We clean and disinfect metro trains overnight at several depots, and we run and repair our own machines. We need a self-driving robot that sprays hydrogen peroxide solution as a fine mist through empty trains.

1. Volume: 100 robots a year.
2. Size over everything: 550 mm wide, 600 mm long and 800 mm high at most. It must turn on the spot within an 800 mm circle between the seats.
3. Mass: 80 kg at most, tank full.
4. Payload: 10 kg of solution (1.02 kg/L). Spray at least 1 L an hour, in drops mostly under 15 microns.
5. Run 4 hours on one charge, at an average draw of 185 W. It must charge from our chargers, which are made for 25.6 V batteries.
6. Drive at 0.7 m/s under remote control. Climb and hold on 5 degree boarding ramps, and cross 8 mm sills.
7. Find its own way through the train, and stop before a drop of 100 mm or more, ahead or behind.
8. A stop button must end driving and spraying, even if one contact has failed. The robot must then stand without power. One person must be able to push a dead one away.
9. It works in its own mist, at 5 to 35 °C. Neither mist nor a leak may reach the electronics, and a leak must stop the spraying.
10. Stand jolts of 5 g in road transport with the tank full.
11. Our fitters change a fuse within 15 minutes, with hand tools.
12. Cost aim: US$10,000 a robot in parts and labour.

The maker is a sheet-metal and machining shop. It can pay for one simple mould, but not for press or injection tools. Two fitters assemble the robots.

---

**What the train asks of the drive**

1. **Loads.** I start from a budget of 53 kg dry. The pieces as drawn come to an estimated 60 kg, so I size for 70 kg full.
   - A 5 degree ramp pulls with 70 × 9.81 × sin 5° = 60 N.
   - The sill is harder. A 50 mm castor needs 1.08 times its load to mount 8 mm. The rear pair bears about 172 N, so it takes 185 N.

2. **Drive wheels in the middle.** Two driven wheels stand on the centre line, with a castor near each corner. The front corners then sweep a circle of 700 mm. With 150 mm wheels at the rear end, and 10 mm for the skirt behind them, the axle would lie 425 mm behind the front, and the corners would sweep 980 mm.

3. **Sprung wheels.** With six rigid wheels the middle pair would hang free at the foot of a ramp, by about 9 mm at 5 degrees. Each drive wheel therefore slides 18 mm up and down on two 12 mm rods.
   - Two springs of 1.66 N/mm, squeezed by 42 mm, give 140 N. With the drive unit's weight, each tyre bears about 180 N.
   - At a friction of 0.6 the pair grips with 216 N, against the sill's 185 N. At full droop 144 N is left, against the ramp's 60 N.

4. **Hub motors, no reducer.** A gear motor with a belt adds parts to repair and takes room inboard. The hub motor gives 4 N m rated and 12 N m peak.
   - The ramp takes 60/2 × 0.075 = 2.2 N m a wheel. The sill takes 6.9 N m for a moment.
   - Each brake closes without current and holds 5 N m. A hand lever frees it.
   - Tyre load and grip together put 9.2 N m into the 16 mm hollow shaft, under 30 MPa in bending.
   - The tyre runs 62 mm outside the rods. With full grip, each lower ball bush takes about 260 N of its 410 N.

**Keeping mist away from the electronics**

5. **Two bays.** One ventilated bay would blow mist over the boards. A 5 mm aluminium deck parts the cabinet instead. Below it, a fan cools compressor and pipe among sealed units. Above it, no air is blown through. The 55 W there leave through 1.1 m² of shell: 55/(1.1 × 6) = 8 K over the room.

6. **Balance.** The 7.5 kg battery lies 152 mm ahead of the axle, and 10 kg of solution stands 130 mm behind it. Their moments are 1,140 and 1,300 kg mm.

7. **Cabinet.** Moulded covers would need several tools, and stainless sheet costs more. The cost aim and the tool limit settle it: 1.2 mm DC01 steel, folded and powder coated. Above the deck, lips behind the seams carry 3 mm foam in a 2 mm gap.

**Making the mist**

8. **Air and a metered jet.** A nozzle that sucks its liquid would change its rate as the tank empties. A peristaltic pump feeds 20 mL/min, or 1.2 L/h, into an air-atomising tip. The tip uses 18 L/min, and the compressor gives 20. The tip sits in a 316 ball that can be aimed from upright to 45 degrees. The head is printed resin, which needs no tool and lets the aerial inside it work above the steel lid.

9. **Tank and leaks.** The one mould goes to a polyethylene tank of just under 10 L. Straps hold it down, and four steel horns hold it fore and aft. Even if it bears on the horns' tips at 5 g, their roots see about 150 of 235 MPa. A tray and a chute lie under tank, pump and spray head. A sensor in the tray stops the spray, and a hose leads the liquid out under the robot.

**Seeing and stopping**

10. **Scanner in a slot.** On the lid, a scanner would look over the seats and sit in the plume. It stands in a slot 60 mm high, open on three sides, and sees about 260 degrees.

11. **Drops.** Four laser distance sensors look out at 45 degrees. The front pair meets the floor at least 374 mm ahead of the castors. The brakes give 133 N. Down a ramp from 0.7 m/s, with 0.12 s of delay, the robot stops in 0.12 × 0.7 + 0.7²/(2 × 1.04) = 0.32 m.

12. **Stop circuit.** The button's two contacts feed a safety relay, which drops two contactors in series. These cut drives, compressor and dosing pump, and the brakes close. Mirror contacts bar a restart after a pole has welded.

**Making**

- Shells, trays, brackets and deck: laser cut, and folded where needed, with 2 mm inside every brake bend so that one punch serves them all. The wide corners are formed round.
- Frame: sawn 20 × 20 × 2 mm steel tube, welded.
- Wheel carriers and rod bridges: milled 6061. Their bores set the rods' spacing.
- Nozzle parts, pillars and tank connections: turned.
- Tank: rotationally moulded, with its ports drilled afterwards.
- Bought: hub motors, castors, ball bushes, battery, electrics, sensors, compressor, pump and fittings.

**Cables and hoses**

- Drive current runs in 10 mm² from battery through fuse and contactors to the driver. It crosses no board.
- Motor leads pass the deck through split glands, since their plugs are already on.
- Leads to the covers hang in loops, so a cover can be drawn off before it is unplugged.

**Assembly and service**

1. Fit castors, pillars, rods, drive units and bridges to the base plate, then compressor and pipe.
2. Slide in the battery from the front. Screw down the deck, which no spring loads.
3. Mount electrics and frame. Slide in the tray, strap in the tank, add the pump's shelf and test for leaks.
4. Fit nose, hood and rear shell, in that order.
5. For service, ten screws free the rear shell. Behind it are the fuses of spray, logic and converter, with hand caps, and the hood's connections.

**Check against the brief**

- Size: met. 484 mm wide over the screws, 523 mm long over the inlet's cap, 727 mm high. Contact edges and the taller tank bring it to 590 mm long and 767 mm high.
- Turning circle: met, 700 mm, and with the contact edges 2 × √(240² + 295²) = 761 mm.
- Mass: estimated at 70 kg full, to be weighed. It is 7 kg over my own budget.
- Payload: met only with the tank full to the brim, past its upper level switch. Tank and cabinet must be 40 mm taller, which the 800 mm allow: 10 kg below that switch need 9.8 L/(262 × 172 mm) = 217 mm of depth, not 191, and the moulded walls may come out thicker.
- Spray rate: met, 1.2 L/h. Drop size: to be tested.
- Run time: met at 185 W, since 25.6 × 35/185 = 4.8 h. The draw itself is to be measured.
- Charging: met for the voltage, since the battery is a 25.6 V pack. Whether the chargers' plugs fit the inlet and its pilot contact is to be tested.
- Speed: met, 0.8 m/s on the level. Down a ramp it must be held to 0.7 m/s, because from 0.8 it needs 0.40 m to stop. The driver's limit must therefore be set to 0.7 m/s everywhere.
- Ramp: met, also at full droop. Sill: met by calculation, 185 N against 216 N; wet floors are to be tested.
- Finding its way: to be tested. The scanner looks at one level, about 340 mm up, and misses lower things. There is no bumper. A soft contact edge 40 mm deep, low across front and rear, must open the stop circuit, and on its own the robot must drive at 0.1 m/s at most, not at the planned 0.3. Down a ramp it then stops within the edge's give, in 0.12 × 0.1 + 0.1²/(2 × 1.04) = 0.017 m; from 0.3 it needs 0.079 m, and the length leaves only 600 − 510 = 90 mm for both edges.
- Drops: met on a dry floor, for edges square across its path. Slanting edges and wet floors are to be tested. It has no rear scanner, so it backs up at 0.2 m/s at most, over floor just scanned.
- Stop with one failed contact: met by the circuit, to be proved on the first robot.
- Standing without power: met, 5 N m against 2.2 N m. Pushing a dead robot: about 20 N with both brakes released, to be tested.
- Mist, leaks and work at 35 °C: to be tested. The ball bushes are plain bearing steel in the open bay, and the network socket has no cap. The socket needs a sealing cap, and the bushes and rods a rustproof make that still bears 260 N.
- 5 g: met for the tank's horns; other mounts are to be tested.
- Fuse in 15 minutes: to be timed. The 50 A and 12 A fuses sit on the deck's rail, under the scanner's slot, and are slower to reach than the other three. A battery change is slow, since all three covers must come off.
- Cost: not costed. Folded steel covers, a printed head and a single mould serve it.

**Next**

1. Put in the changes for speed and finding its way. The model that follows has none of the changes above yet, and these two hold up its release.
2. Then those for payload, which hold it up too: the mould depends on them.
3. Then the parts under mist, which hold it up as well: the robot must work in its own mist and let none reach the electronics.

design.py (build123d, millimetres) builds the pieces and their assembly, and ends with product, the parts list, where each made piece names the folder of its shop programs. Part 1 of 4:

FILE: design.py
"""Train disinfection robot: a self-driving cabinet that atomises hydrogen peroxide solution.

It drives toward +y on two sprung hub motors and four castors; its left is -x.
"""

import math
from functools import cache

from build123d import *


# ---------------------------------------------------------------- cabinet
WIDTH = 480
LENGTH = 510
TOP = 664  # floor to lid
BASE_Z = 65  # underside of the base plate, the castors' height
SKIN = 1.2  # shells and hood
SHEET = 1.5  # trays, straps and brackets
BEND_R = 2  # inside radius of every brake bend
CORNER_R = 28  # outside radius of the rear corners and of the brow
EDGE_R = 0.7  # the hood's welded edges
GAP = 1  # seams between the shells
SEAM_Y = -26  # upright seam in each side
RIM_Z = 644  # seam under the hood's rim
BELT_Z = 402  # seam between hood and nose
RECESS_Z = 324  # floor of the scanner recess
RECESS_H = 60
RECESS_Y = 12  # its round back
FLANGE = 20  # shell flanges under the base plate
FLANGE_GAP = 55  # they stop short of the corners, for the punch
FLANGE_SCREW = 12.5  # their screws and pins, in from the outside
LAP = 17  # spot-welded laps
SIDE, END = WIDTH / 2, LENGTH / 2
SKIRT = BASE_Z - SKIN
ROOF_Z = RECESS_Z + RECESS_H

COVER_HOLE, WIDE_HOLE = 5, 6  # oversize for M4 and M5, so that the covers can be lined up
HOOD_SCREW_Z = 630
HOOD_SCREW_PITCH = 160
REAR_HOOD_SCREWS = [(k * HOOD_SCREW_PITCH, HOOD_SCREW_Z) for k in (-1, 0, 1)]  # x, z
SEAM_SCREWS = [(-35, 620), (-35, 433)]  # y, z in both sides
RIM_SCREW = (-133, HOOD_SCREW_Z)  # y, z in the left side alone
STRIP_SCREW = (SEAM_SCREWS[0][0], 182)  # y, z of the white screw that closes each upright seam
STRIP_Z, STRIP_L = 140, 130  # middle and length of the strip behind that seam, under the deck
LIP_T, LIP_GAP = 1, 2  # above the deck every seam has a lip, which lies so far behind the shells
HOOD_LIP_T = 2  # the hood's rear and side lips are thick enough to clinch M4 standoffs
SEAL_W, SEAL_T = 10, 3  # soft foam on the lips, astride the seams; the shells squeeze it by a third
LAND, JOGGLE, LIP_LAP, LIP_RELIEF = 8, 10, 14, 2  # a lip runs on past its seam, steps out to its own shell and laps it
LEAD_IN, LEAD_IN_ANGLE, LEAD_IN_Z = 7.5, 20, BELT_Z - 6.5  # the side lips' lower edges are bent inward, and steer the hood into the nose from 4 aside
LIP_INSET = SKIN + LIP_GAP  # from the cabinet's outside to a lip
LIP_TOP, LIP_FOOT, LIP_BACK = RIM_Z + LAP - 2, HOOD_SCREW_Z - 10, SEAM_SCREWS[0][0] - 10  # edges: the side lips' top, the rear lip's foot, the upright lips' rear
LIP_NUT_D = 7.1  # clinch standoffs M4, as long as lip and gap together, so that the shell lies on them
BROW_SCREWS = [(s * 224, 241) for s in (-1, 1)]  # x, y under the recess's roof
SKIRT_PINS = [*((s * (SIDE - FLANGE_SCREW), -45) for s in (-1, 1)), *((x, FLANGE_SCREW - END) for x in (-125, 0, 125))]  # the rear shell's flanges slide in over their heads
SKIRT_PIN = (4, 5.5, 1.6, 8.5, 2.4, 5)  # DIN 923 M4: thread, shoulder and its length, head and its height, thread's length
SKIRT_SLOT, SKIRT_MOUTH = 6.5, 10  # the flanges' open slots
NOSE_SKIRT_SCREWS = [*((s * (SIDE - FLANGE_SCREW), y) for s in (-1, 1) for y in (0, 155)), *((x, END - FLANGE_SCREW) for x in (-125, 0, 125))]

SLOT_L, SLOT_W, SLOT_Z = 195, 10, 505  # level slot and the height of its middle
WINDOW_LAP, WINDOW_T = 8, 2
PANEL_HOLE = 22.3  # IEC 60947-5-1, 22 mm controls
KEY_W, KEY_REACH, KEY_PLAY = 3.2, 13, 0.2  # that standard's notch keeps the main switch from turning; its bezel covers it
CONTROL_X, CONTROL_HIGH, CONTROL_LOW = 170, 464, 400
SOCKET_W, SOCKET_H, SOCKET_PITCH = 17, 15, 30  # RJ45 panel coupler
BUTTON_X, BUTTON_Y = 180, -188  # stop on the left, reset on the right
BUTTON_PLATE = 100  # backs the lid under the stop button
FILLER_Y = -152
FILLER_HOLE = 50  # under the collar; 4 clear of the neck
CAMERA_Z, CAMERA_HOLE = 603, 14
CAMERA_SIZE, CAMERA_DEPTH, CAMERA_PITCH = 30, 20, 20
SCANNER_Y, SCANNER_SIZE, SCANNER_BASE, SCANNER_PITCH = 224, 50, 35, 40
SCANNER_OPENING = 66  # width of the opening in the recess's floor
SCANNER_SEAL_T, SCANNER_SEAL_LAP, SCANNER_SEAL_BORE = 5, 4, 46.5  # shuts that opening from below
HAT_FOOT, HAT_SCREW = 22, 13  # feet of straps and brackets, and their screws out from the inside
SCANNER_SPAN, CAMERA_SPAN = 76, 44  # inside their brackets
STUD_D, STUD_L = 4, 10  # clinch studs for the scanner's bracket, flush in the recess's floor
SCANNER_STUDS = [(s * (SCANNER_SPAN / 2 + HAT_SCREW), SCANNER_Y) for s in (-1, 1)]

# ---------------------------------------------------------------- spray head
AIM = 35  # the head leans forward from upright
HEAD_D = 46
HEAD_FACE = (35, 50)  # y, and height over its foot, of the middle of its ring
HEAD_FRONT, HEAD_NOSE_W = 68, 34
HEAD_BLEND = 2  # round its face
HEAD_SEAL_T, HEAD_SEAL_SQUEEZED, HEAD_SEAL_NOSE = 2, 1.4, 66  # under its foot
HEAD_Z = TOP + HEAD_SEAL_SQUEEZED
HEAD_SCREWS = [(-17, 6), (17, 6), (0, 56)]
HEAD_ROOM_W, HEAD_ROOM_Y = 22, (-8, 44)  # way for the hoses
BALL_D, BALL_SUNK = 30, 15  # the ball's middle lies so far under the ring's face
BALL_FRONT, BALL_BACK = 11, -9  # its two flats
AIR_X, LIQUID_X = 5.3, -3  # its ports
RING_D, RING_T = 44, 4
RING_THREAD, RING_PITCH, RING_FOOT = 36, 1.5, 3
RING_RELIEF_D = 33.6
RING_RELIEF, HEAD_MOUTH = BALL_SUNK - RING_T - 2.65, BALL_SUNK - RING_T - 0.3  # along the aim: end of the ring's thread, and the head's face
O_RING_BORE, O_RING_CORD = 29, 2.65  # squeezed 14% round the ball's equator, which stays a sphere at every aim
SEAT_FLOOR, THROAT_D, BALL_PLAY = -0.5, 27.6, 0.03  # the O-ring's floor, and the seat behind it
SEAT_OUTER_D, SEAT_BACK = 40, -9
LOCK_H = -4  # the lock screw, along the aim from the ball's middle
INSERT_D, INSERT_L = 6, 8
JET_FLOOR, CAP_THREAD, CAP_PITCH, CAP_FOOT = 5, 14, 1, 7  # the air chamber in the ball, and the air cap's thread
PORT_THREAD, PORT_DRILL, AIR_WAY = 5.5, 7, 2  # depths of its M5 ports, and the air's passage; the liquid's two ports break into each other
TOMMY_D, TOMMY_Y, TOMMY_L = 3, 9.6, 6  # takes the lock screw's 2.5 key as a lever, to aim the ball
AERIAL_SIZE, AERIAL_AT = (25, 9, 1), (17.5, 12.5)  # stuck to the wall of the hoses' way, above the steel lid; y and z
AIM_WAY = Vector(0, math.sin(math.radians(AIM)), math.cos(math.radians(AIM)))
BALL_AT = Vector(0, *HEAD_FACE) - AIM_WAY * BALL_SUNK
NOZZLE = Plane(BALL_AT, (1, 0, 0), AIM_WAY)  # in the head

# ---------------------------------------------------------------- chassis
BASE_T = 4
BASE_INSET = 3.5  # clears the shells' bends
BASE_TOP = BASE_Z + BASE_T
CASTOR_X, CASTOR_Y = 188, 203
CASTOR_D, CASTOR_W, CASTOR_TRAIL = 50, 28, 20
CASTOR_PLATE, CASTOR_PLATE_T, CASTOR_PITCH = 60, 2.5, 48
WHEEL_D, WHEEL_W, HUB_D, TRACK = 150, 46, 112, 380
AXLE_Z = WHEEL_D / 2
SHAFT_D, SHAFT_FLATS, SHAFT_SLOT = 16, 14, 16.1
BRAKE_D, BRAKE_L = 100, 20  # on each motor's inboard side
YOKE_L, YOKE_T, YOKE_DROP = 92, 12, 37  # the brake's hand release, under the axle
LEVER_L, LEVER_THREAD = 60, 10  # its lever points aft under the skirt
TRAVEL = 18  # suspension, each way; the foot of a 1 in 8 ramp takes 13
ROD_X, ROD_Y = 128, 45
ROD_D, ROD_THREAD, ROD_DRILL = 12, 22, 26  # hardened shaft, 12 h6, with M6 in both ends
CARRIER_W, CARRIER_L, CARRIER_R = 36, 122, 8
CARRIER_LOW, CARRIER_HIGH = 17, 97  # its body, over the axle
LUG_L, LUG_LOW = 56, -6.5  # stops 0.5 short of the shaft's lower flat
CAP_T = 10  # 135 MPa with its screws at 4 kN, 5 N m
CAP_SCREWS = [(x, y) for x in (-9, 9) for y in (-14, 14)]
BUSH_D, BUSH_L, BUSH_PLAY, BUSH_GAP = 21, 30, 0.04, 13  # two LM12UU ball bushes on each rod, in a seat of 21 H7
SEAT_LIP, SEAT_BORE, SEAT_CHAMFER = 3, 14, 0.5  # the seat's floor, the rod's way through it, and its lead-in
CIRCLIP_D, CIRCLIP_T, CIRCLIP_SLOT = 22, 1, 1.1  # DIN 472 for a bore of 21
BUSH_Z = (CARRIER_LOW + SEAT_LIP, CARRIER_LOW + SEAT_LIP + BUSH_L + BUSH_GAP)  # over the axle
CIRCLIP_Z = BUSH_Z[1] + BUSH_L
BUFFER_D, BUFFER_BORE, BUFFER_T = 26, 11.6, 5
SPRING_D, SPRING_WIRE, SPRING_COILS, SPRING_FREE = 27, 2.5, 14, 135  # 1.66 N/mm, 70 N each as fitted
SPACER_D, SPRING_SEAT_D, BRIDGE_SOCKET_D = BUSH_D - 1, SPRING_D + 1, ROD_D + 0.02
SPRING_Y, POCKET_D, POCKET_FLOOR = 16.5, 30, 22  # the springs stand in pockets of the carrier; their floor over the axle
PRELOAD, PRELOAD_SCREW_L = 4, 30  # a set screw lifts each spring's seat off that floor: 0 to 10, 1.7 N a turn
PRELOAD_SCREWS = [(0, s * SPRING_Y) for s in (-1, 1)]
SPRING_SEAT_T = 4
SPRING_Z = AXLE_Z + POCKET_FLOOR + PRELOAD + SPRING_SEAT_T
BRIDGE_T, BRIDGE_SOCKET, BRIDGE_SINK, BRIDGE_SINK_D = 15, 3, 6.5, 11  # the depth of its seats for rods and springs, and its counterbores
DECK_Z, DECK_T = 210, 5
DECK_GAP, DECK_SEAL_T = 2, 3  # between deck and shells, and the foam tape that fills it
DECK_R = 1  # its front corners press the tape into the nose's bends
DECK_TOP = DECK_Z + DECK_T
NOSE_LIP_L = LEAD_IN_Z - LEAD_IN - DECK_TOP - 2 * GAP
BRIDGE_Z = DECK_Z - BRIDGE_T
ROD_L = BRIDGE_Z + BRIDGE_SOCKET - BASE_TOP
SPRING_L = BRIDGE_Z + BRIDGE_SOCKET - SPRING_Z
PILLAR_D, PILLAR_L = 20, DECK_Z - BASE_TOP
END_THREAD, END_DRILL = 16, 20  # M6 in pillars and carriers
FRAME_X, CORNER_Y = CASTOR_X + CASTOR_PITCH / 2, CASTOR_Y + CASTOR_PITCH / 2
TANK_Y = -130  # middle of the tank and of its frame

CASTORS = [(sx * CASTOR_X, sy * CASTOR_Y) for sy in (-1, 1) for sx in (-1, 1)]
CORNER_PILLARS = [(sx * FRAME_X, sy * CORNER_Y) for sy in (-1, 1) for sx in (-1, 1)]  # each on a castor's outer screw
MID_PILLARS = [(s * FRAME_X, TANK_Y) for s in (-1, 1)]
CASTOR_SCREWS = [p for x, y in CASTORS for a in (-1, 1) for b in (-1, 1) if (p := (x + a * CASTOR_PITCH / 2, y + b * CASTOR_PITCH / 2)) not in CORNER_PILLARS]
RODS = [(sx * ROD_X, sy * ROD_Y) for sx in (-1, 1) for sy in (-1, 1)]
SPRINGS = [(sx * ROD_X, sy * SPRING_Y) for sx in (-1, 1) for sy in (-1, 1)]  # the deck is screwed to the bridges over them
MOTOR_WAY_W, MOTOR_WAY_L = 104, LUG_L + 4  # opening in the base for a carrier's lug and its motor's lead
DROP_TILT = 45  # the drop sensors look out at the floor, this far from plumb
FRONT_DROPS = [(s * CASTOR_X, 212) for s in (-1, 1)]  # on the recess's roof: they see the floor at y = 597, in the castors' tracks
REAR_DROPS = [(s * 140, -220) for s in (-1, 1)]  # on the base plate; their beams pass 20 clear of the castors' sweep, and meet the floor at y = -289
DROP_D, DROP_PITCH, DROP_L, DROP_THREAD, DROP_SUNK = 12, 1, 45, 36, 8  # the last: from the sheet to the lens, along the beam
DROP_BOSS_D, DROP_BOSS_L, DROP_BOSS_THREAD = 18, 22, 16
DROP_SLOT = (18, 11)  # the beam's way through the sheet

# ---------------------------------------------------------------- lower bay: open to the room's air, with sealed units only
BATTERY_W, BATTERY_L, BATTERY_H, BATTERY_Y = 260, 170, 128, 152  # crosswise ahead of the drives, where it balances the tank
MAT_T = 2  # rubber under battery and tank
PAD_T, PAD_SQUEEZED = 4, 2.8  # soft foam under the straps and the lid
STRAP_PAD, STRAP_PLAY = (150, 18), 1  # the pad's size, and the room at each side of battery and tank
BATTERY_Z = BASE_TOP + SHEET + MAT_T
BATTERY_SPAN, BATTERY_STRAP_H = BATTERY_W + 2 * STRAP_PLAY, MAT_T + BATTERY_H + PAD_SQUEEZED
BATTERY_STRAP_Y, BATTERY_STRAP_W = (BATTERY_Y - 52, BATTERY_Y + 52), 25
BATTERY_STUDS = [(s * (BATTERY_SPAN / 2 + HAT_SCREW), y) for y in BATTERY_STRAP_Y for s in (-1, 1)]
BATTERY_SCREWS = [(s * (BATTERY_SPAN / 2 + HAT_SCREW), BATTERY_Y + 74) for s in (-1, 1)]
BATTERY_WALL_H, BATTERY_TAB_W = 25, 100  # the tray's front wall and rear tab
GUIDE_PINS = [(s * 80, 56) for s in (-1, 1)]  # the tray's forks slide under their heads, and stop on them
GUIDE_PIN = (5, 7, 2, 11, 2.7, 7)  # DIN 923 M5
PIN_D = GUIDE_PIN[1]
FORK_W, FORK_L, FORK_SLOT, FORK_MOUTH = 30, 14, 7.5, 18
FAN = (-105, -130)  # blows up over cooling pipe and compressor; its air leaves round the wheels
FAN_SIZE, FAN_T, FAN_FLANGE, FAN_BORE, FAN_PITCH, FAN_HOLE = 80, 25, 4, 76.4, 71.5, 4.3
FAN_SCREWS = [(FAN[0] + a * FAN_PITCH / 2, FAN[1] + b * FAN_PITCH / 2) for b in (-1, 1) for a in (-1, 1)]
FILTER_T = 6
COMPRESSOR = (20, -96)
MOUNT_D, MOUNT_H = 10, 15  # soft enough for the compressor to run above their resonance
MOUNTS = [(x, y) for x in (-55, 55) for y in (-48, 48)]
COMPRESSOR_Z, COMPRESSOR_FOOT_T = BASE_TOP + MOUNT_H, 3
PUMP_X, PUMP_TOP, PUMP_PORT_Z, PUMP_HEAD, MOTOR_AXIS, MOTOR_END = -40, 112, 100, 62, 42, 85  # its cylinder and its motor
PIPE_D, PIPE_WALL, PIPE_R, PIPE_PASSES = 6, 1, 12, 6  # cools the compressed air from 110 to under 50 C
PIPE_TURNS, PIPE_DROP_X = (-150, -90), -70  # x of its return bends, and of its way down to the regulator
FITTING_L, FITTING_SOCKET = 20, 12  # its compression fittings
REGULATOR = (-10, COMPRESSOR[1] - 2 * PIPE_R * (PIPE_PASSES - 1))
REGULATOR_SIZE, REGULATOR_PITCH = 40, 24
REGULATOR_SCREWS = [(REGULATOR[0] + s * REGULATOR_PITCH / 2, REGULATOR[1]) for s in (-1, 1)]
PIPE_START = (COMPRESSOR[0] + PUMP_X - PUMP_HEAD / 2 - FITTING_L + FITTING_SOCKET, COMPRESSOR[1], COMPRESSOR_Z + PUMP_PORT_Z)
PIPE_END = (REGULATOR[0] - REGULATOR_SIZE / 2 - FITTING_L + FITTING_SOCKET, REGULATOR[1], BASE_TOP + REGULATOR_SIZE / 2)
DRAIN = (100, -218)  # just inside the rear skirt
OVERFLOW = (172, -112)  # in the drip tray, and plumb under it in the base plate
BULKHEAD_D, BULKHEAD_PITCH, BULKHEAD_THREAD, BULKHEAD_TAIL = 16, 1.5, 12, 28  # of both

# ---------------------------------------------------------------- electronics deck: it shuts the upper bay off from the fan's air
GROMMET_HOLE, GROMMET_BORE = 36, 30
BOX_W, BOX_L, BOX_H, BOX_Y = 256, 130, 58, -130
BOX_POSTS = [(x, y) for x in (-116, 116) for y in (-53, 53)]
BOX_POST_L, BOX_POST_THREAD = 60, 8
BOX_LID_H, BOX_SEAL_T, BOX_SEAL_W = 14, 5, 10  # the seal lies astride the walls, which squeeze it to 3.5
ENTRY_X, ENTRY_Z = (-98, -70, -14, 14, 42, 70, 98), 19  # the boards' plugs, in pairs along both long walls
ENTRIES = ENTRY_X[:-1]  # cable entries; the last pairs are wired to the sockets
ENTRY_HOLE, ENTRY_BORE, ENTRY_FLANGE, ENTRY_LIP = 20, 15, 25, 2  # a plug passes the hole; its grommet comes on the lead
PLUG_PITCH = 14  # two plugs lie behind an entry
BOX_FUSES = [(22, 32), (0, 32), (-22, 32)]  # y, z in the box's left end: spray, logic, converter
FUSE_D, FUSE_PITCH, FUSE_THREAD, FUSE_DEPTH = 12, 1, 10, 29  # their holders
FUSE_PADS = [(2, 16), (2, 4), (2, -8)]  # their leads end here on the power board
WIRE_HOLE, WIRE_PITCH = 1.75, 7.8  # for their two cores
BOX_SOCKETS = [(11, 38), (22, 22), (0, 22), (-11, 38), (-22, 22)]  # y, z in its right end: dosing pump, leak, flow, low and high level
M8_D, M8_PITCH, M8_THREAD, M8_DEPTH, M8_FLANGE_T = 10, 0.75, 12, 15, 3  # IEC 61076-2-104 sockets
LEFT_WAY, RIGHT_WAY = ((s * 196, BATTERY_Y) for s in (-1, 1))  # cables and hoses pass the deck here
HOSE_WAY, FAN_WAY, PUMP_WAY = (OVERFLOW[0], OVERFLOW[1] - 6), (0, -224), (48, -224)
GROMMETS = [LEFT_WAY, RIGHT_WAY, HOSE_WAY, FAN_WAY, PUMP_WAY]
MOTOR_LEAD_D, GLANDS = 7, [(s * 30, -28) for s in (-1, 1)]  # each motor's lead is gripped in the deck
GLAND_D, GLAND_PITCH, GLAND_THREAD, GLAND_H = 32, 1.5, 10, 20  # the core of 30.5 passes a motor's plug, 24 across its corners
BOARD_T, BOARD_L, STANDOFF_L, BOARD_MARGIN = 1.6, 80, 8, 4.5
POWER_X, POWER_W = -84, 80
LINK_INSET = 8  # the upright plugs that link the boards, in from their edges
CONTROL_BOARD_X, CONTROL_BOARD_W = 49, 150
RAIL_Y, RAIL_L, RAIL_W, RAIL_H = 55, 340, 35, 7.5  # EN 60715 top-hat rail
RAIL_SCREWS = [(x, RAIL_Y) for x in (-165, 165)]
MODULE_L = 86
BOARD_FUSE_X, FUSE_X, CONTACTOR_X, RELAY_X, CONVERTER_X, ROUTER_X = -141, -108, (-70, 4), -33, 64, 124
BOARD_FUSE_W, ROUTER_W = 36, 45  # the modules at the row's ends
RAIL_STOP_W, RAIL_STOP_L, RAIL_STOP_H = 9.5, 50, 32  # an end stop is clamped against each of them
RAIL_STOP_X = (BOARD_FUSE_X - (BOARD_FUSE_W + RAIL_STOP_W) / 2, ROUTER_X + (ROUTER_W + RAIL_STOP_W) / 2)
DRIVER, DRIVER_W, DRIVER_L, DRIVER_H = (-85, 190), 130, 90, 32  # the deck is its heat sink
DRIVER_SCREWS = [(DRIVER[0] + x, DRIVER[1] + y) for x in (-72, 72) for y in (-35, 35)]
COMPUTER, COMPUTER_SIZE = (110, 175), (120, 100, 52)
EAR = 7  # its screws, out from the case

# ---------------------------------------------------------------- frame
TUBE, TUBE_WALL = 20, 2
RIVET_NUT_HOLE, RIVET_NUT_BODY, RIVET_NUT_HEAD, RIVET_NUT_HT = 7, 6.9, 10, 1  # M5
RIVET_NUT_L, RIVET_NUT_THREAD, RIVET_NUT_NECK = 13, 5.5, 5.6
FOOT_W, FOOT_T, FOOT_END = 30, BASE_T, 12
POST_Y = (TANK_Y - 65, TANK_Y + 65)
POST_Z = DECK_TOP + FOOT_T
FOOT_SCREW_Y = (-CORNER_Y, TANK_Y, 2 * TANK_Y + CORNER_Y)
SEAT_Z = 388  # top of the cross rails
BAR_Z = TOP - SKIN - PAD_SQUEEZED - TUBE  # underside of the top bars
BAR_Y = (-90, 105)
FRAME_TOP = BAR_Z - RIVET_NUT_HT
POST_L = FRAME_TOP - TUBE - POST_Z
TOP_RAIL_START, TOP_RAIL_END = POST_Y[0] - TUBE / 2, BAR_Y[1] + 15
TRAY_SCREW_Z, SHELF_SCREW_Z = 356, 510  # both go in from outside the right posts; their holes vent the tubes for welding
CROSS_RAIL_L = 2 * FRAME_X - TUBE
TOP_RAIL_L, TOP_RAIL_HOLES = TOP_RAIL_END - TOP_RAIL_START, [y - TOP_RAIL_START for y in BAR_Y]
BAR_L = 2 * FRAME_X + 24
BAR_HOLES = [BAR_L / 2 + s * FRAME_X for s in (-1, 1)]
ACCESS_D = 11  # an M5 screw's head passes one wall of a tube and clamps the other

# ---------------------------------------------------------------- spray system
TANK_W, TANK_L, TANK_H, TANK_R, TANK_WALL = 270, 180, 230, 15, 4
TANK_Z = SEAT_Z + MAT_T
TANK_STRAP_W = 20
TANK_SPAN, TANK_STRAP_H = TANK_W + 2 * STRAP_PLAY, MAT_T + TANK_H + PAD_SQUEEZED - RIVET_NUT_HT
TANK_SCREW_X = TANK_SPAN / 2 + HAT_SCREW
CROSS_RAIL_HOLES = [CROSS_RAIL_L / 2 + s * TANK_SCREW_X for s in (-1, 1)]
HORN_X, HORN_T, HORN_W, HORN_TIP, HORN_H = 80, 4, 24, 10, 150  # four horns stand before and behind the tank, past the middle of its weight
HORN_PLAY, HORN_LEAD_IN = 1.5, (5, 15)  # to each end of the tank
CHUTE_L, CHUTE_H, CHUTE_SLOPE, CHUTE_AT = 118, 15, 15, (-33, 412)  # under the spray head's hoses; y and z of its lower edge, over the tray
TRAY_PLAY = 4  # between the posts; the tray's screws draw it to the right ones
TRAY_W, TRAY_L, TRAY_H = CROSS_RAIL_L - TRAY_PLAY, 254, 24  # it and the chute reach under every joint that the solution wets
RUNNER_W, RUNNER_T = 16, 4  # the tray slides in on them
TRAY_X, TRAY_Y, TRAY_Z = TRAY_PLAY / 2, -123, 340
LEAK_AT = (OVERFLOW[0], -25)
PORT_D, PORT_PITCH = 9.73, 0.907  # ISO 228 G1/8
BOSS_D, BOSS_T, BOSS_SPIGOT = 22, 6, 15
SIGHT_Z = (28, TANK_H - 28)  # up the tank
LEVEL_Y, LEVEL_Z = 20, (40, TANK_H - 35)
DIP_AT, SUMP_AT = (95, 0), (100, 0)
NECK_D, NECK_BORE, NECK_SPIGOT, NECK_FLANGE, NECK_PITCH = 42, 32, 38, 50, 2
NECK_THREAD, NECK_RELIEF, NECK_RELIEF_D, VENT = 16, 3, 42.6, 1.5  # the thread, its relief in the cap, and the cap's vent
COLLAR_D, COLLAR_T = 58, 4
FILLER_CAP_D, FILLER_CAP_H, FILLER_CAP_TOP = 50, 17, 4
FILLER_CAP_Z = TOP + COLLAR_T + 1
NECK_L = FILLER_CAP_Z + FILLER_CAP_H - FILLER_CAP_TOP - TANK_Z - TANK_H
ELBOW_H, ELBOW_REACH, ELBOW_SOCKET = 13, 21, 15
HOSE_D, LIQUID_HOSE_D, DRAIN_HOSE_D, OVERFLOW_HOSE_D, HOSE_WALL = 6, 4, 8, 12, 1
GRIP = 0.1  # the fittings bite so far into a hose
SIGHT_L = SIGHT_Z[1] - SIGHT_Z[0] - 2 * (ELBOW_REACH - ELBOW_SOCKET)
DIP_GLAND_H, DIP_ELBOW_REACH, DIP_ELBOW_SOCKET = 12, 15, 12
DIP_FOOT, DIP_ELBOW_Z = 12, TANK_H + BOSS_T + DIP_GLAND_H + 1 + DIP_ELBOW_REACH  # up the tank: the tube's end in its strainer, and the elbow's axis
DIP_L = DIP_ELBOW_Z - DIP_ELBOW_REACH + DIP_ELBOW_SOCKET - DIP_FOOT
SHELF_X, SHELF_Z = FRAME_X + TUBE / 2 + RIVET_NUT_HT, 490  # the pump's shelf reaches in between the right posts
SHELF_REACH, SHELF_L, SHELF_WALL_H = 77, 106, 30
DOSER, DOSER_D, DOSER_H, DOSER_PITCH = (172, -152), 40, 22, 48  # the dosing pump's head
DOSER_MOTOR_D, DOSER_MOTOR_L = 28, 45
METER, METER_SIZE, METER_PITCH = (180, -102), (20, 32, 20), 20  # the flow sensor
SPOUT_PITCH, SPOUT_H = 18, 8  # the push-in ports on both
SHELF_SCREWS = [(x, y + s * pitch / 2) for (x, y), pitch in ((DOSER, DOSER_PITCH), (METER, METER_PITCH)) for s in (-1, 1)]
COUPLERS = [(210, y) for y in (-90, -148, -172)]  # air, aerial and camera part from the hood here
COUPLER_D, COUPLER_PITCH, COUPLER_L = 12, 1, 16  # its length to each side of the shelf

# ---------------------------------------------------------------- bought units
HUB_BEARINGS = (-15, 15)  # two 6003 along the wheel's axis, z, which points outboard
BATTERY_PLUG_Y, BATTERY_PLUG_Z, PLUG_L = 9, 100, 10  # plus and minus to each side of its left end's middle; charging on its right end
DRIVER_PLUG_X, DRIVER_PLUG_Y = (-140, -120, -98, -76, -55, -35), BATTERY_Y + BATTERY_PLUG_Y  # minus twice, both motors, signals, plus
MODULE_PORT_Z = (12, 28, 42)  # the three tiers where wires enter a rail module, over the deck
PORT_PITCH_Y, PORT_Z = 18, 14  # the computer's row of sockets
BARREL, BARREL_THREAD, CONTROL_DEPTH = 11, 12, 26  # radius of the M22 x 1 barrel, its thread, the depth to the terminals
STOP_TRAVEL, STOP_DEPTH = 4, 46
M12_D, M12_PITCH, M12_L, M12_GRIP, M12_PLUG_L = 12, 1, 12, 8, 40  # IEC 61076-2-101: the outlets behind stop and reset button, and the plugs on them
SWITCH_BLOCK, SWITCH_DEPTH = 43, 57  # the main switch's cam contacts
SOCKET_DEPTH = 26
LEVEL_SWITCH_L = 18
BARB_L, BARB_HEX, BARB_THREAD, UNION_PITCH = 12, 3, 3, 0.5  # a union nut clamps each hose on its barb
UNIONS = {HOSE_D: (7, 8), LIQUID_HOSE_D: (5.5, 7)}  # its thread and its outside

# ---------------------------------------------------------------- screws
CLEAR = {3: 3.4, 4: 4.5, 5: 5.5, 6: 6.6}  # clearance holes
PITCH = {3: 0.5, 4: 0.7, 5: 0.8, 6: 1}
CAP_HEADS = {4: (7, 3), 5: (8.5, 4), 6: (10, 5)}  # ISO 4762: across, key
BUTTON_HEADS = {3: (5.7, 1.65, 2), 4: (7.6, 2.2, 2.5), 5: (9.5, 2.75, 3), 6: (10.5, 3.3, 4)}  # ISO 7380: across, high, key
LOCK_NUTS = {4: (7, 3.2, 5), 5: (8, 4.7, 6.2), 6: (10, 5.2, 7)}  # ISO 10511: across flats, hexagon, high
CLINCH_NUTS = {4: (7.9, 5.4), 5: (8.7, 6.4)}  # body, shank
STANDOFF_D = 4.2

LOW, HIGH = (Align.CENTER, Align.CENTER, Align.MIN), (Align.CENTER, Align.CENTER, Align.MAX)
UP, DOWN, FORE, AFT, RIGHT, LEFT = (0, 0, 1), (0, 0, -1), (0, 1, 0), (0, -1, 0), (1, 0, 0), (-1, 0, 0)


def at(x, y, z, up=UP, along=None):
    """A place whose z points along up, and whose x points along."""
    return Location(Plane((x, y, z), along or (FORE if up in (RIGHT, LEFT) else RIGHT), up))


def board_holes(width):
    return [(a * (width / 2 - BOARD_MARGIN), b * (BOARD_L / 2 - BOARD_MARGIN)) for a in (-1, 1) for b in (-1, 1)]


def ear_holes(size):
    return [(a * (size[0] / 2 - 12), b * (size[1] / 2 + EAR)) for a in (-1, 1) for b in (-1, 1)]


def about(middle, points):
    return [(middle[0] + x, middle[1] + y) for x, y in points]


BOARD_POSTS = about((POWER_X, 0), board_holes(POWER_W)) + about((CONTROL_BOARD_X, 0), board_holes(CONTROL_BOARD_W))
CASE_SCREWS = about(COMPUTER, ear_holes(COMPUTER_SIZE))
TOE_SCREWS = [(s * FRAME_X, FOOT_SCREW_Y[2]) for s in (-1, 1)]  # no pillar stands under these two
BASE_TAPS = [(4, PITCH[4], SKIRT_PINS + NOSE_SKIRT_SCREWS), (5, PITCH[5], BATTERY_SCREWS + GUIDE_PINS)]  # size, pitch, places
DECK_TAPS = [(4, PITCH[4], RAIL_SCREWS + CASE_SCREWS + DRIVER_SCREWS + about((0, BOX_Y), BOX_POSTS)), (GLAND_D, GLAND_PITCH, GLANDS)]
TANK_PORTS = [  # on the tank's outside, pointing out: sight tube, level switches, dip tube, drain
    *(at(0, -TANK_L / 2, z, AFT, way) for z, way in zip(SIGHT_Z, (UP, DOWN))),
    *(at(TANK_W / 2, LEVEL_Y, z, RIGHT) for z in LEVEL_Z),
    at(*DIP_AT, TANK_H),
    at(*SUMP_AT, 0, DOWN),
]
DROP_BOSSES = [  # on their sheets, pointing away from the floor that they see
    *(Location((x, y, BASE_TOP), (-DROP_TILT, 0, 0)) for x, y in REAR_DROPS),
    *(Location((x, y, ROOF_Z + SKIN), (DROP_TILT, 0, 180)) for x, y in FRONT_DROPS),
]
YOKE = Location((0, -YOKE_DROP, YOKE_T / 2 + 1 - WHEEL_W / 2 - BRAKE_L))  # in the brake
YOKE_ENDS = [YOKE * at(s * YOKE_L / 2, 0, 0, way) for s, way in ((-1, LEFT), (1, RIGHT))]
CASTOR_AXLE = at(0, -CASTOR_TRAIL, CASTOR_D / 2 - BASE_Z, RIGHT)  # in the castor, which trails to -y
PUMP_PORTS = [at(PUMP_X, -PUMP_HEAD / 2, PUMP_PORT_Z, AFT), at(PUMP_X - PUMP_HEAD / 2, 0, PUMP_PORT_Z, LEFT), at(PUMP_X, PUMP_HEAD / 2, PUMP_PORT_Z, FORE)]  # intake, outlet, relief
REGULATOR_INLET = at(-REGULATOR_SIZE / 2, 0, REGULATOR_SIZE / 2, LEFT)
LOCK_SCREW = Location(NOZZLE) * at(0, -HEAD_D / 2, LOCK_H, AFT)  # in the head, on its outside


# ================================================================ shapes that several pieces share
def bent(line, t, radii=()):
    """Section of a bent sheet. line: the corners of one face, with the metal on its left; radii: inside, BEND_R if left out."""
    points = [Vector(*p) for p in line]
    normals = [(b - a).normalized().rotate(Axis.Z, 90) for a, b in zip(points, points[1:])]
    across = [p + (m + n) * (t / (1 + m.dot(n))) for p, m, n in zip(points, [normals[0], *normals], [*normals, normals[-1]])]
    with BuildSketch() as section:
        Polygon(*points, *reversed(across), align=None)
        for k, radius in enumerate(radii or [BEND_R] * (len(points) - 2), 1):
            inner, outer = (across[k], points[k]) if normals[k - 1].cross(normals[k]).Z > 0 else (points[k], across[k])
            fillet(section.vertices().sort_by_distance(inner)[0], radius)
            fillet(section.vertices().sort_by_distance(outer)[0], radius + t)
    return section.sketch


def turned(*outline):
    """A solid of revolution about z, from the corners (r, z) of its half section."""
    with BuildPart() as solid:
        with BuildSketch(Plane.XZ):
            Polygon(*outline, align=None)
        revolve(axis=Axis.Z)
    return solid.part


def blind_thread(d, pitch, thread, depth):
    """The room of a tapped hole, from z = 0 downward, with the drill's point."""
    core = round(d - pitch, 1) / 2
    return turned((0, 0), (0, -depth - 0.6 * core), (core, -depth), (core, -thread), (d / 2, -thread), (d / 2, 0))


def skirt_flange(length):
    """The flange that a shell folds under the base plate: the wall's outside is x = 0, the flange points to -x."""
    with BuildPart() as flange:
        extrude(Plane.XZ * bent([(-FLANGE, SKIRT), (0, SKIRT), (0, SKIRT + 10)], SKIN), length / 2, both=True)
    return flange.part


def skirt_notch(length):
    """What the wall gives up for that flange, with a relief at each end."""
    with BuildPart() as notch:
        with Locations((0, 0, SKIRT)):
            Box(3 * SKIN, length, 2 * (BEND_R + SKIN))
            with GridLocations(0, length + SKIN, 1, 2):
                Box(3 * SKIN, SKIN, 2 * (BEND_R + 1.5 * SKIN + 0.1))
    return notch.part


def joggle(seam):
    """Corners of a lip's outside, from the end of its lap to its land: how far each lies behind its own shell, and where across the seam."""
    return [(0, seam + LAND + JOGGLE + LIP_LAP), (0, seam + LAND + JOGGLE), (LIP_GAP, seam + LAND)]


def cabinet_plan(inset, front_r):
    """The cabinet's outline, so far inside the shells' outside."""
    with BuildSketch() as plan:
        Rectangle(WIDTH - 2 * inset, LENGTH - 2 * inset)
        fillet(plan.vertices().group_by(Axis.Y)[0], CORNER_R - inset)
        fillet(plan.vertices().group_by(Axis.Y)[-1], front_r)
    return plan.sketch


def beam_slots(places, t):
    """The ways of the drop sensors' beams through a sheet of that thickness."""
    slant = t / 2 * math.tan(math.radians(DROP_TILT))
    with BuildSketch() as slots:
        with Locations([(x, y + math.copysign(slant, y)) for x, y in places]):
            SlotOverall(*DROP_SLOT, rotation=90)
    return slots.sketch


def tray(width, length, height):
    """A floor on z = 0 with four walls folded up; the corners close to 0.5."""
    edge = BEND_R + SHEET
    with BuildPart() as box:
        for plane, across, along in ((Plane.XZ, width, length), (Plane.YZ, length, width)):
            extrude(plane * bent([(-across / 2, height), (-across / 2, 0), (across / 2, 0), (across / 2, height)], SHEET), along / 2 - edge, both=True)
        with Locations((0, 0, edge + SHEET)):
            with GridLocations(0, length - SHEET, 1, 2):
                Box(width, SHEET, height - edge - SHEET, align=LOW)
            with GridLocations(width - SHEET, 0, 2, 1):
                Box(SHEET, length - 2 * (SHEET + 0.5), height - edge - SHEET, align=LOW)
    return box.part


def hat(span, height, width, hole, crown_r=BEND_R):
    """A strap that stands on two feet on z = 0, span x height inside."""
    half = span / 2
    with BuildPart() as strap:
        line = [(-half - HAT_FOOT, 0), (-half, 0), (-half, height), (half, height), (half, 0), (half + HAT_FOOT, 0)]
        extrude(Plane.XZ * bent(line, SHEET, (BEND_R, crown_r, crown_r, BEND_R)), width / 2, both=True)
        with GridLocations(span + 2 * HAT_SCREW, 0, 2, 1):
            Cylinder(hole / 2, 4 * SHEET, mode=Mode.SUBTRACT)
    return strap.part


def square_tube(length):
    """Frame tube along x, from x = 0."""
    with BuildPart() as tube:
        with BuildSketch(Plane.YZ):
            RectangleRounded(TUBE, TUBE, TUBE_WALL)
            Rectangle(TUBE - 2 * TUBE_WALL, TUBE - 2 * TUBE_WALL, mode=Mode.SUBTRACT)
        extrude(amount=length)
    return tube.part


def rail(length, holes, upper, lower=0):
    """Frame tube with holes so far along it, of one size in its upper wall and another in its lower."""
    with BuildPart() as tube:
        add(square_tube(length))
        with Locations([(x, 0, 0) for x in holes]):
            Cylinder(upper / 2, TUBE, align=LOW, mode=Mode.SUBTRACT)
            if lower:
                Cylinder(lower / 2, TUBE, align=HIGH, mode=Mode.SUBTRACT)
    return tube.part


def washer(d, bore, t):
    with BuildPart() as ring:
        with BuildSketch():
            Circle(d / 2)
            Circle(bore / 2, mode=Mode.SUBTRACT)
        extrude(amount=t)
    return ring.part


def hexagon(flats, t, bore=0):
    with BuildPart() as nut:
        with BuildSketch():
            RegularPolygon(flats / 2, 6, major_radius=False)
            if bore:
                Circle(bore / 2, mode=Mode.SUBTRACT)
        extrude(amount=t)
    return nut.part


def pad(width, length, t, radius=5):
    with BuildPart() as sheet:
        with BuildSketch():
            RectangleRounded(width, length, radius)
        extrude(amount=t)
    return sheet.part


# ================================================================ cabinet: its origin is on the floor, under the robot's middle
def make_rear_shell():
    front, back = SEAM_Y - GAP / 2, CORNER_R - END + 6
    flanges = [(Location((s * SIDE, (front + back) / 2 - 3, 0), (0, 0, 90 - 90 * s)), front - back - 6) for s in (-1, 1)]
    flanges.append((Location((0, -END, 0), (0, 0, -90)), WIDTH - 2 * FLANGE_GAP))
    with BuildPart() as shell:
        plan = bent([(-SIDE, front), (-SIDE, -END), (SIDE, -END), (SIDE, front)], SKIN, [CORNER_R - SKIN] * 2)
        extrude(Plane.XY.offset(SKIRT) * plan, RIM_Z - GAP / 2 - SKIRT, UP)
        for place, length in flanges:
            add(place * skirt_notch(length), mode=Mode.SUBTRACT)
            add(place * skirt_flange(length))
        with BuildSketch(Plane.XY.offset(SKIRT)):  # slots that open forward
            for pins, reach in ((SKIRT_PINS[:2], front - 6 - SKIRT_PINS[0][1]), (SKIRT_PINS[2:], FLANGE - FLANGE_SCREW)):
                half, mouth = SKIRT_SLOT / 2, SKIRT_MOUTH / 2
                with Locations(pins):
                    Circle(half)
                    Polygon((-half, 0), (half, 0), (half, reach - 4), (mouth, reach), (-mouth, reach), (-half, reach - 4), align=None)
        extrude(amount=SKIN, mode=Mode.SUBTRACT)
        with BuildSketch(Plane.XZ.offset(END)):
            with Locations((0, SLOT_Z)):
                SlotOverall(SLOT_L, SLOT_W, rotation=90)
            with Locations(REAR_HOOD_SCREWS):
                Circle(COVER_HOLE / 2)
            with Locations((-CONTROL_X, CONTROL_HIGH), (CONTROL_X, CONTROL_HIGH), (CONTROL_X, CONTROL_LOW)):
                Circle(PANEL_HOLE / 2)
            with Locations((-CONTROL_X, CONTROL_HIGH)):
                Rectangle(KEY_W, KEY_REACH, align=(Align.CENTER, Align.MIN))
            with Locations((-CONTROL_X, CONTROL_LOW)):
                Rectangle(SOCKET_W, SOCKET_H)
                with GridLocations(SOCKET_PITCH, 0, 2, 1):
                    Circle(CLEAR[3] / 2)
        extrude(amount=-SKIN, mode=Mode.SUBTRACT)
        for x, holes in ((-SIDE, [*SEAM_SCREWS, STRIP_SCREW, RIM_SCREW]), (SIDE - SKIN, [*SEAM_SCREWS, STRIP_SCREW])):
            with BuildSketch(Plane.YZ.offset(x)):
                with Locations(holes):
                    Circle(COVER_HOLE / 2)
            extrude(amount=SKIN, mode=Mode.SUBTRACT)
    return shell.part


def make_level_window():
    return pad(SLOT_W + 2 * WINDOW_LAP, SLOT_L + 2 * WINDOW_LAP, WINDOW_T)


def make_nose_panel():
    back, front = SEAM_Y + GAP / 2, END - FLANGE_GAP
    flanges = [(Location((s * SIDE, (front + back) / 2 + 3, 0), (0, 0, 90 - 90 * s)), front - back - 6) for s in (-1, 1)]
    flanges.append((Location((0, END, 0), (0, 0, 90)), WIDTH - 2 * FLANGE_GAP))
    with BuildPart() as panel:
        extrude(Plane.XY.offset(SKIRT) * bent([(SIDE, back), (SIDE, END), (-SIDE, END), (-SIDE, back)], SKIN), RECESS_Z - SKIRT, UP)
        with BuildSketch(Plane.YZ.offset(-SIDE), Plane.YZ.offset(SIDE - SKIN)) as jaws:  # the sides reach round the recess
            with Locations((back, RECESS_Z)):
                Rectangle(END - back, BELT_Z - GAP / 2 - RECESS_Z, align=Align.MIN)
            with Locations((RECESS_Y + LENGTH / 2, RECESS_Z + RECESS_H / 2)):
                SlotOverall(LENGTH, RECESS_H, mode=Mode.SUBTRACT)
            fillet(jaws.vertices().group_by(Axis.X)[-1].sort_by(Axis.Y)[0], BEND_R + SKIN)
        extrude(amount=SKIN)
        for place, length in flanges:
            add(place * skirt_notch(length), mode=Mode.SUBTRACT)
            add(place * skirt_flange(length))
        with BuildSketch(Plane.XY.offset(SKIRT)):
            with Locations(NOSE_SKIRT_SCREWS):
                Circle(COVER_HOLE / 2)
        extrude(amount=SKIN, mode=Mode.SUBTRACT)
    return panel.part


def make_recess_channel():
    """Floor, round back and roof of the recess; the roof turns up to the hood's seam."""
    middle = RECESS_Y + RECESS_H / 2
    with BuildPart() as channel:
        with BuildSketch(Plane.YZ):
            with Locations((middle, RECESS_Z + RECESS_H / 2)):
                Circle(RECESS_H / 2 + SKIN)
                Circle(RECESS_H / 2, mode=Mode.SUBTRACT)
                Rectangle(RECESS_H, 2 * RECESS_H, align=(Align.MIN, Align.CENTER), mode=Mode.SUBTRACT)
            with Locations((middle, RECESS_Z)):
                Rectangle(END - SKIN - middle, SKIN, align=(Align.MIN, Align.MAX))
        extrude(amount=SIDE - SKIN, both=True)
        fillet(channel.edges().filter_by(Axis.Z).group_by(Axis.Y)[-1], BEND_R)
        extrude(Plane.YZ * bent([(middle, ROOF_Z), (END, ROOF_Z), (END, BELT_Z - GAP / 2)], SKIN), SIDE - SKIN, both=True)
        with Locations((0, SCANNER_Y, RECESS_Z)):
            Box(SCANNER_OPENING, SCANNER_SIZE + 1, 4 * SKIN, mode=Mode.SUBTRACT)
        with Locations([(x, y, RECESS_Z) for x, y in SCANNER_STUDS]):
            Cylinder(STUD_D / 2, 4 * SKIN, mode=Mode.SUBTRACT)
        with Locations([(x, y, ROOF_Z) for x, y in BROW_SCREWS]):
            Cylinder(WIDE_HOLE / 2, 4 * SKIN, mode=Mode.SUBTRACT)
        extrude(Plane.XY.offset(ROOF_Z) * beam_slots(FRONT_DROPS, SKIN), SKIN, UP, mode=Mode.SUBTRACT)
    return channel.part


def make_drop_boss():
    """Welded all round over a beam's slot; its origin is on the sheet, and z points along the sensor"""
    with BuildPart() as boss:
        with Locations((0, 0, DROP_BOSS_L)):
            Cylinder(DROP_BOSS_D / 2, DROP_BOSS_L + DROP_BOSS_D, align=HIGH)
            Cylinder((DROP_D - DROP_PITCH) / 2, DROP_BOSS_L + DROP_BOSS_D, align=HIGH, mode=Mode.SUBTRACT)
            Cylinder(DROP_D / 2, DROP_BOSS_THREAD, align=HIGH, mode=Mode.SUBTRACT)
        split(bisect_by=Plane.XY.rotated((DROP_TILT, 0, 0)))
    return boss.part


def make_seam_strip():
    """Laps behind the seam between nose and rear shell; its x and y run along the robot's y and z"""
    with BuildPart() as strip:
        add(pad(2 * LAP - 2, STRIP_L, SKIN, 3))
        with Locations((STRIP_SCREW[0] - SEAM_Y, STRIP_SCREW[1] - STRIP_Z)):
            Hole(CLINCH_NUTS[4][1] / 2)
    return strip.part


def make_nose_lip():
    """Carries the seal of an upright seam, from the deck to the hood's lip; x = 0 is the nose's inside"""
    with BuildPart() as lip:
        extrude(bent([*joggle(SEAM_Y), (LIP_GAP, LIP_BACK)], LIP_T), NOSE_LIP_L / 2, UP, both=True)
    return lip.part

def make_hood_top():
    """Its edges are welded to the band and ground round by hand."""
    with BuildPart() as top:
        extrude(Plane.YZ * bent([(END, BELT_Z + GAP / 2), (END, TOP), (-END, TOP)], SKIN, [CORNER_R - SKIN]), SIDE, both=True)
        fillet(top.edges().filter_by(Axis.Z).group_by(Axis.Y)[0], CORNER_R)
        fillet(top.faces().sort_by(Axis.Z)[-1].edges().sort_by(Axis.Y)[:-1], EDGE_R)  # it runs on over the brow and down the front
        with BuildSketch(Plane.XY.offset(TOP)):
            with Locations((-BUTTON_X, BUTTON_Y), (BUTTON_X, BUTTON_Y)):
                Circle(PANEL_HOLE / 2)
            with Locations((0, FILLER_Y)):
                Circle(FILLER_HOLE / 2)
            with Locations(HEAD_SCREWS):
                Circle(CLEAR[4] / 2)
            with Locations((0, sum(HEAD_ROOM_Y) / 2)):
                RectangleRounded(HEAD_ROOM_W, HEAD_ROOM_Y[1] - HEAD_ROOM_Y[0], 5)
        extrude(amount=-SKIN, mode=Mode.SUBTRACT)
        with Locations(at(0, END, CAMERA_Z, FORE)):
            Cylinder(CAMERA_HOLE / 2, 4 * SKIN, mode=Mode.SUBTRACT)
    return top.part


def make_hood_band():
    """Both cheeks and the rim that joins them round the rear."""
    front, top, cheek, rim, belt = END - SKIN, TOP - SKIN, SEAM_Y + GAP / 2, RIM_Z + GAP / 2, BELT_Z + GAP / 2
    with BuildPart() as band:
        plan = bent([(-SIDE, front), (-SIDE, -END), (SIDE, -END), (SIDE, front)], SKIN, [CORNER_R - SKIN] * 2)
        extrude(Plane.XY.offset(belt) * plan, top - belt, UP)
        fillet(band.edges().filter_by(Axis.X).group_by(Axis.Y)[-1].group_by(Axis.Z)[-1], CORNER_R - SKIN)
        with Locations((0, cheek, rim)):
            Box(2 * WIDTH, LENGTH, TOP, align=(Align.CENTER, Align.MAX, Align.MAX), mode=Mode.SUBTRACT)
    return band.part


def make_hood_rear_lip():
    """Hangs from the lid, behind the rim's seam and round both corners"""
    x, y, front = SIDE - LIP_INSET, END - LIP_INSET, LIP_BACK - GAP
    with BuildPart() as lip:
        plan = bent([(-x, front), (-x, -y), (x, -y), (x, front)], HOOD_LIP_T, [CORNER_R - LIP_INSET - HOOD_LIP_T] * 2)
        extrude(Plane.XY.offset(LIP_FOOT) * plan, TOP - SKIN - LIP_FOOT, UP)
        with Locations(*(at(a, -y, z, FORE) for a, z in REAR_HOOD_SCREWS), at(-x, *RIM_SCREW, RIGHT)):
            Cylinder(LIP_NUT_D / 2, 4 * HOOD_LIP_T, mode=Mode.SUBTRACT)
    return lip.part


def make_hood_left_lip():
    """An L behind the cheek's upright seam and its belt seam; x = 0 is the cheek's inside"""
    lean, front = math.radians(LEAD_IN_ANGLE), END - LIP_INSET - SHEET - BEND_R - 0.3
    lead_in = [(LIP_GAP, LEAD_IN_Z), (LIP_GAP + LEAD_IN * math.sin(lean), LEAD_IN_Z - LEAD_IN * math.cos(lean))]
    edge = LAND - LIP_RELIEF  # in the L's corner the lands end short of the joggles
    belt_start, leg_start = SEAM_Y + 2 * LAND, joggle(BELT_Z)[0][1] + LAND
    with BuildPart() as lip:
        extrude(Plane.XZ.offset(-belt_start) * bent([*joggle(BELT_Z), *lead_in], HOOD_LIP_T), front - belt_start, FORE)
        extrude(Plane.XZ.offset(-LIP_BACK) * bent([(LIP_GAP, BELT_Z + edge), *lead_in], HOOD_LIP_T), belt_start - LIP_BACK, FORE)
        with Locations((LIP_GAP, LIP_BACK, BELT_Z)):
            Box(HOOD_LIP_T, SEAM_Y + edge - LIP_BACK, leg_start - BELT_Z, align=Align.MIN)
        extrude(Plane.XY.offset(leg_start) * bent([*joggle(SEAM_Y), (LIP_GAP, LIP_BACK)], HOOD_LIP_T), LIP_TOP - leg_start, UP)
        with Locations([at(LIP_GAP, y, z, RIGHT) for y, z in SEAM_SCREWS]):
            Cylinder(LIP_NUT_D / 2, 4 * HOOD_LIP_T, mode=Mode.SUBTRACT)
    return lip.part


def make_hood_right_lip():
    with BuildPart() as lip:
        add(mirror(make_hood_left_lip(), Plane.YZ, mode=Mode.PRIVATE))
    return lip.part


def make_hood_front_lip():
    """Stands on the recess's roof, carries the hood's front and backs its seal"""
    y, z = END - SKIN, ROOF_Z + SKIN
    with BuildPart() as lip:
        line = [(BROW_SCREWS[0][1] - 10, z), (y - LIP_GAP, z), *((y - behind, up) for behind, up in reversed(joggle(BELT_Z)))]
        extrude(Plane.YZ * bent(line, SHEET), BROW_SCREWS[1][0] + 10, both=True)
        with Locations([(x, y, z) for x, y in BROW_SCREWS]):
            Cylinder(CLINCH_NUTS[5][1] / 2, 4 * SHEET, mode=Mode.SUBTRACT)
    return lip.part


def make_hood_seal():
    """One ring along rim, upright seams and belt, butted at its steps; one half is tucked behind the hood's edge, the other stuck to the lips"""
    half = SEAL_W / 2
    with BuildPart() as seal:
        with BuildSketch(Plane.XY.offset(BELT_Z - half)):
            add(cabinet_plan(LIP_INSET - SEAL_T, SEAL_T + 0.5))
            add(cabinet_plan(LIP_INSET, 0.5), mode=Mode.SUBTRACT)
        extrude(amount=RIM_Z - BELT_Z + SEAL_W)
        with Locations((0, SEAM_Y - half, RIM_Z - half)):
            Box(WIDTH, LENGTH, TOP, align=(Align.CENTER, Align.MAX, Align.MAX), mode=Mode.SUBTRACT)
        with Locations((0, SEAM_Y + half, BELT_Z + half)):
            Box(WIDTH, LENGTH, TOP, align=(Align.CENTER, Align.MIN, Align.MIN), mode=Mode.SUBTRACT)
    return seal.part


def make_nose_seal():
    """Runs from the deck's seal up to the hood's"""
    with BuildPart() as seal:
        Box(SEAL_T, SEAL_W, BELT_Z - SEAL_W / 2 - DECK_TOP, align=LOW)
    return seal.part


def make_button_plate():
    """Spot-welded under the lid, so that a blow on the stop button leaves no dent"""
    with BuildPart() as plate:
        add(pad(BUTTON_PLATE, BUTTON_PLATE, SHEET, 20))
        Hole(PANEL_HOLE / 2)
    return plate.part


def sensor_bracket(span, height, width, pitch, foot_hole):
    with BuildPart() as bracket:
        add(hat(span, height, width, foot_hole))
        with Locations((0, 0, height)), GridLocations(pitch, 0, 2, 1):
            Cylinder(CLEAR[3] / 2, 4 * SHEET, mode=Mode.SUBTRACT)
    return bracket.part


def make_scanner_bracket():
    """Hangs under the recess's floor"""
    return sensor_bracket(SCANNER_SPAN, SCANNER_BASE, SCANNER_SIZE - 6, SCANNER_PITCH, CLEAR[STUD_D])


def make_scanner_seal():
    """Stuck under the recess's floor; it grips the scanner's foot"""
    with BuildPart() as seal:
        with BuildSketch():
            RectangleRounded(SCANNER_OPENING + 2 * SCANNER_SEAL_LAP, SCANNER_SIZE + 1 + 2 * SCANNER_SEAL_LAP, 3)
            RectangleRounded(SCANNER_SEAL_BORE, SCANNER_SEAL_BORE, 3, mode=Mode.SUBTRACT)
        extrude(amount=SCANNER_SEAL_T)
    return seal.part


def make_camera_bracket():
    """Plug-welded behind the hood's front"""
    return sensor_bracket(CAMERA_SPAN, CAMERA_DEPTH, CAMERA_SIZE - 4, CAMERA_PITCH, 6)


# ================================================================ spray head: its origin is under its foot
def make_spray_head():
    face, nose = HEAD_MOUTH, 62
    with BuildPart() as head:
        with BuildSketch(NOZZLE.offset(face)):
            lean = math.asin((HEAD_D - HEAD_NOSE_W) / 2 / nose)
            x, y = HEAD_D / 2 * math.cos(lean), HEAD_D / 2 * math.sin(lean)
            with BuildLine():
                ThreePointArc((-x, y), (0, -HEAD_D / 2), (x, y))
                Polyline((x, y), (HEAD_NOSE_W / 2, nose), (-HEAD_NOSE_W / 2, nose), (-x, y))
            make_face()
        extrude(amount=100, dir=-AIM_WAY)
        split(bisect_by=Plane.XY)
        split(bisect_by=Plane.XZ.offset(-HEAD_FRONT))
        fillet([e for e in head.faces().sort_by(Axis.Y)[-1].edges() if e.center().Z > 1], 5)
        fillet([e for e in head.faces().sort_by(Axis((0, 0, 0), AIM_WAY))[-1].edges() if e.center().Y < HEAD_FRONT - 10], HEAD_BLEND)
        with BuildSketch(Plane.XZ.offset(-HEAD_FRONT)):  # drip groove
            with Locations((0, 15)):
                SlotOverall(12, 3, rotation=90)
        extrude(amount=1.5, mode=Mode.SUBTRACT)
        with Locations(NOZZLE.offset(SEAT_BACK)):  # pocket for the seat, and throat
            Cylinder(SEAT_OUTER_D / 2 + 0.1, face - SEAT_BACK, align=LOW, mode=Mode.SUBTRACT)
            Cylinder(THROAT_D / 2, 7, align=HIGH, mode=Mode.SUBTRACT)
        with BuildSketch(Plane.YZ):  # the hoses swing in here
            roof = [NOZZLE.from_local_coords((0, v, SEAT_BACK + w)) for v, w in ((THROAT_D / 2 + 1, -5), (THROAT_D / 2 + 1, 1), (-8, 1))]
            Polygon((HEAD_ROOM_Y[0], 0), (HEAD_ROOM_Y[1], 0), (HEAD_ROOM_Y[1], 6), *((p.Y, p.Z) for p in roof), align=None)
        extrude(amount=HEAD_ROOM_W / 2, both=True, mode=Mode.SUBTRACT)
        with Locations(LOCK_SCREW):
            Cylinder(CLEAR[4] / 2, HEAD_D / 2 - 10, align=HIGH, mode=Mode.SUBTRACT)
            Cylinder(4.5, 1.6, mode=Mode.SUBTRACT)
        with Locations([at(x, y, 0, DOWN) for x, y in HEAD_SCREWS]):
            Cylinder(INSERT_D / 2 + 0.05, INSERT_L + 2, align=HIGH, mode=Mode.SUBTRACT)
    return head.part


def make_head_seal():
    """Keeps what settles on the lid out of the hoses' way; the head's inserts pass through it and bear on the lid"""
    heel, nose = HEAD_D / 2, HEAD_NOSE_W / 2
    with BuildPart() as seal:
        with BuildSketch() as outline:
            with BuildLine():
                ThreePointArc((-heel, 0), (0, -heel), (heel, 0))
                Polyline((heel, 0), (nose, HEAD_SEAL_NOSE), (-nose, HEAD_SEAL_NOSE), (-heel, 0))
            make_face()
            fillet(outline.vertices().group_by(Axis.Y)[-1], 4)
            with Locations((0, sum(HEAD_ROOM_Y) / 2)):
                RectangleRounded(HEAD_ROOM_W, HEAD_ROOM_Y[1] - HEAD_ROOM_Y[0], 5, mode=Mode.SUBTRACT)
            with Locations(HEAD_SCREWS):
                Circle(INSERT_D / 2, mode=Mode.SUBTRACT)
        extrude(amount=HEAD_SEAL_T)
    return seal.part


def make_nozzle_seat():
    """Bonded into the head: cups the ball, holds the O-ring, and takes the ring and the lock screw"""
    outer, thread, core, throat = SEAT_OUTER_D / 2, RING_THREAD / 2, (RING_THREAD - RING_PITCH) / 2, THROAT_D / 2
    with BuildPart() as cup:
        add(turned((throat, SEAT_BACK), (outer, SEAT_BACK), (outer, HEAD_MOUTH), (thread, HEAD_MOUTH), (thread, RING_FOOT), (core, RING_FOOT), (core, SEAT_FLOOR), (throat, SEAT_FLOOR)))
        Sphere(BALL_D / 2 + BALL_PLAY, mode=Mode.SUBTRACT)
        with Locations(at(0, 0, LOCK_H, AFT)):
            Cylinder(2, outer, align=LOW, mode=Mode.SUBTRACT)
    return cup.part


def make_nozzle_ball():
    """Carries the spray tip and leads air and liquid to it"""
    with BuildPart() as ball:
        Sphere(BALL_D / 2)
        split(bisect_by=Plane.XY.offset(BALL_FRONT), keep=Keep.BOTTOM)
        split(bisect_by=Plane.XY.offset(BALL_BACK))
        with Locations((0, 0, BALL_FRONT)):  # air chamber
            Cylinder((CAP_THREAD - CAP_PITCH) / 2, BALL_FRONT - JET_FLOOR, align=HIGH, mode=Mode.SUBTRACT)
            Cylinder(CAP_THREAD / 2, BALL_FRONT - CAP_FOOT, align=HIGH, mode=Mode.SUBTRACT)
        with Locations((0, 0, JET_FLOOR), *(at(x, 0, BALL_BACK, DOWN) for x in (LIQUID_X, AIR_X))):
            add(blind_thread(5, PITCH[5], PORT_THREAD, PORT_DRILL), mode=Mode.SUBTRACT)
        with Locations((AIR_X, 0, BALL_BACK)):
            Cylinder(AIR_WAY / 2, JET_FLOOR - BALL_BACK, align=LOW, mode=Mode.SUBTRACT)
        with Locations((0, TOMMY_Y, BALL_FRONT)):
            Cylinder(TOMMY_D / 2, TOMMY_L, align=HIGH, mode=Mode.SUBTRACT)
    return ball.part


def make_nozzle_ring():
    """Screws into the seat, and keeps ball and O-ring in it."""
    thread, under = RING_THREAD / 2, BALL_SUNK - RING_T
    with BuildPart() as ring:
        add(turned((13, RING_FOOT), (thread - 1, RING_FOOT), (thread, RING_FOOT + 1), (thread, RING_RELIEF), (RING_RELIEF_D / 2, RING_RELIEF), (RING_RELIEF_D / 2, under), (RING_D / 2, under), (RING_D / 2, BALL_SUNK - 1.5), (RING_D / 2 - 1.5, BALL_SUNK), (14.5, BALL_SUNK), (13, 9)))
        Sphere(BALL_D / 2 + BALL_PLAY, mode=Mode.SUBTRACT)
    return ring.part
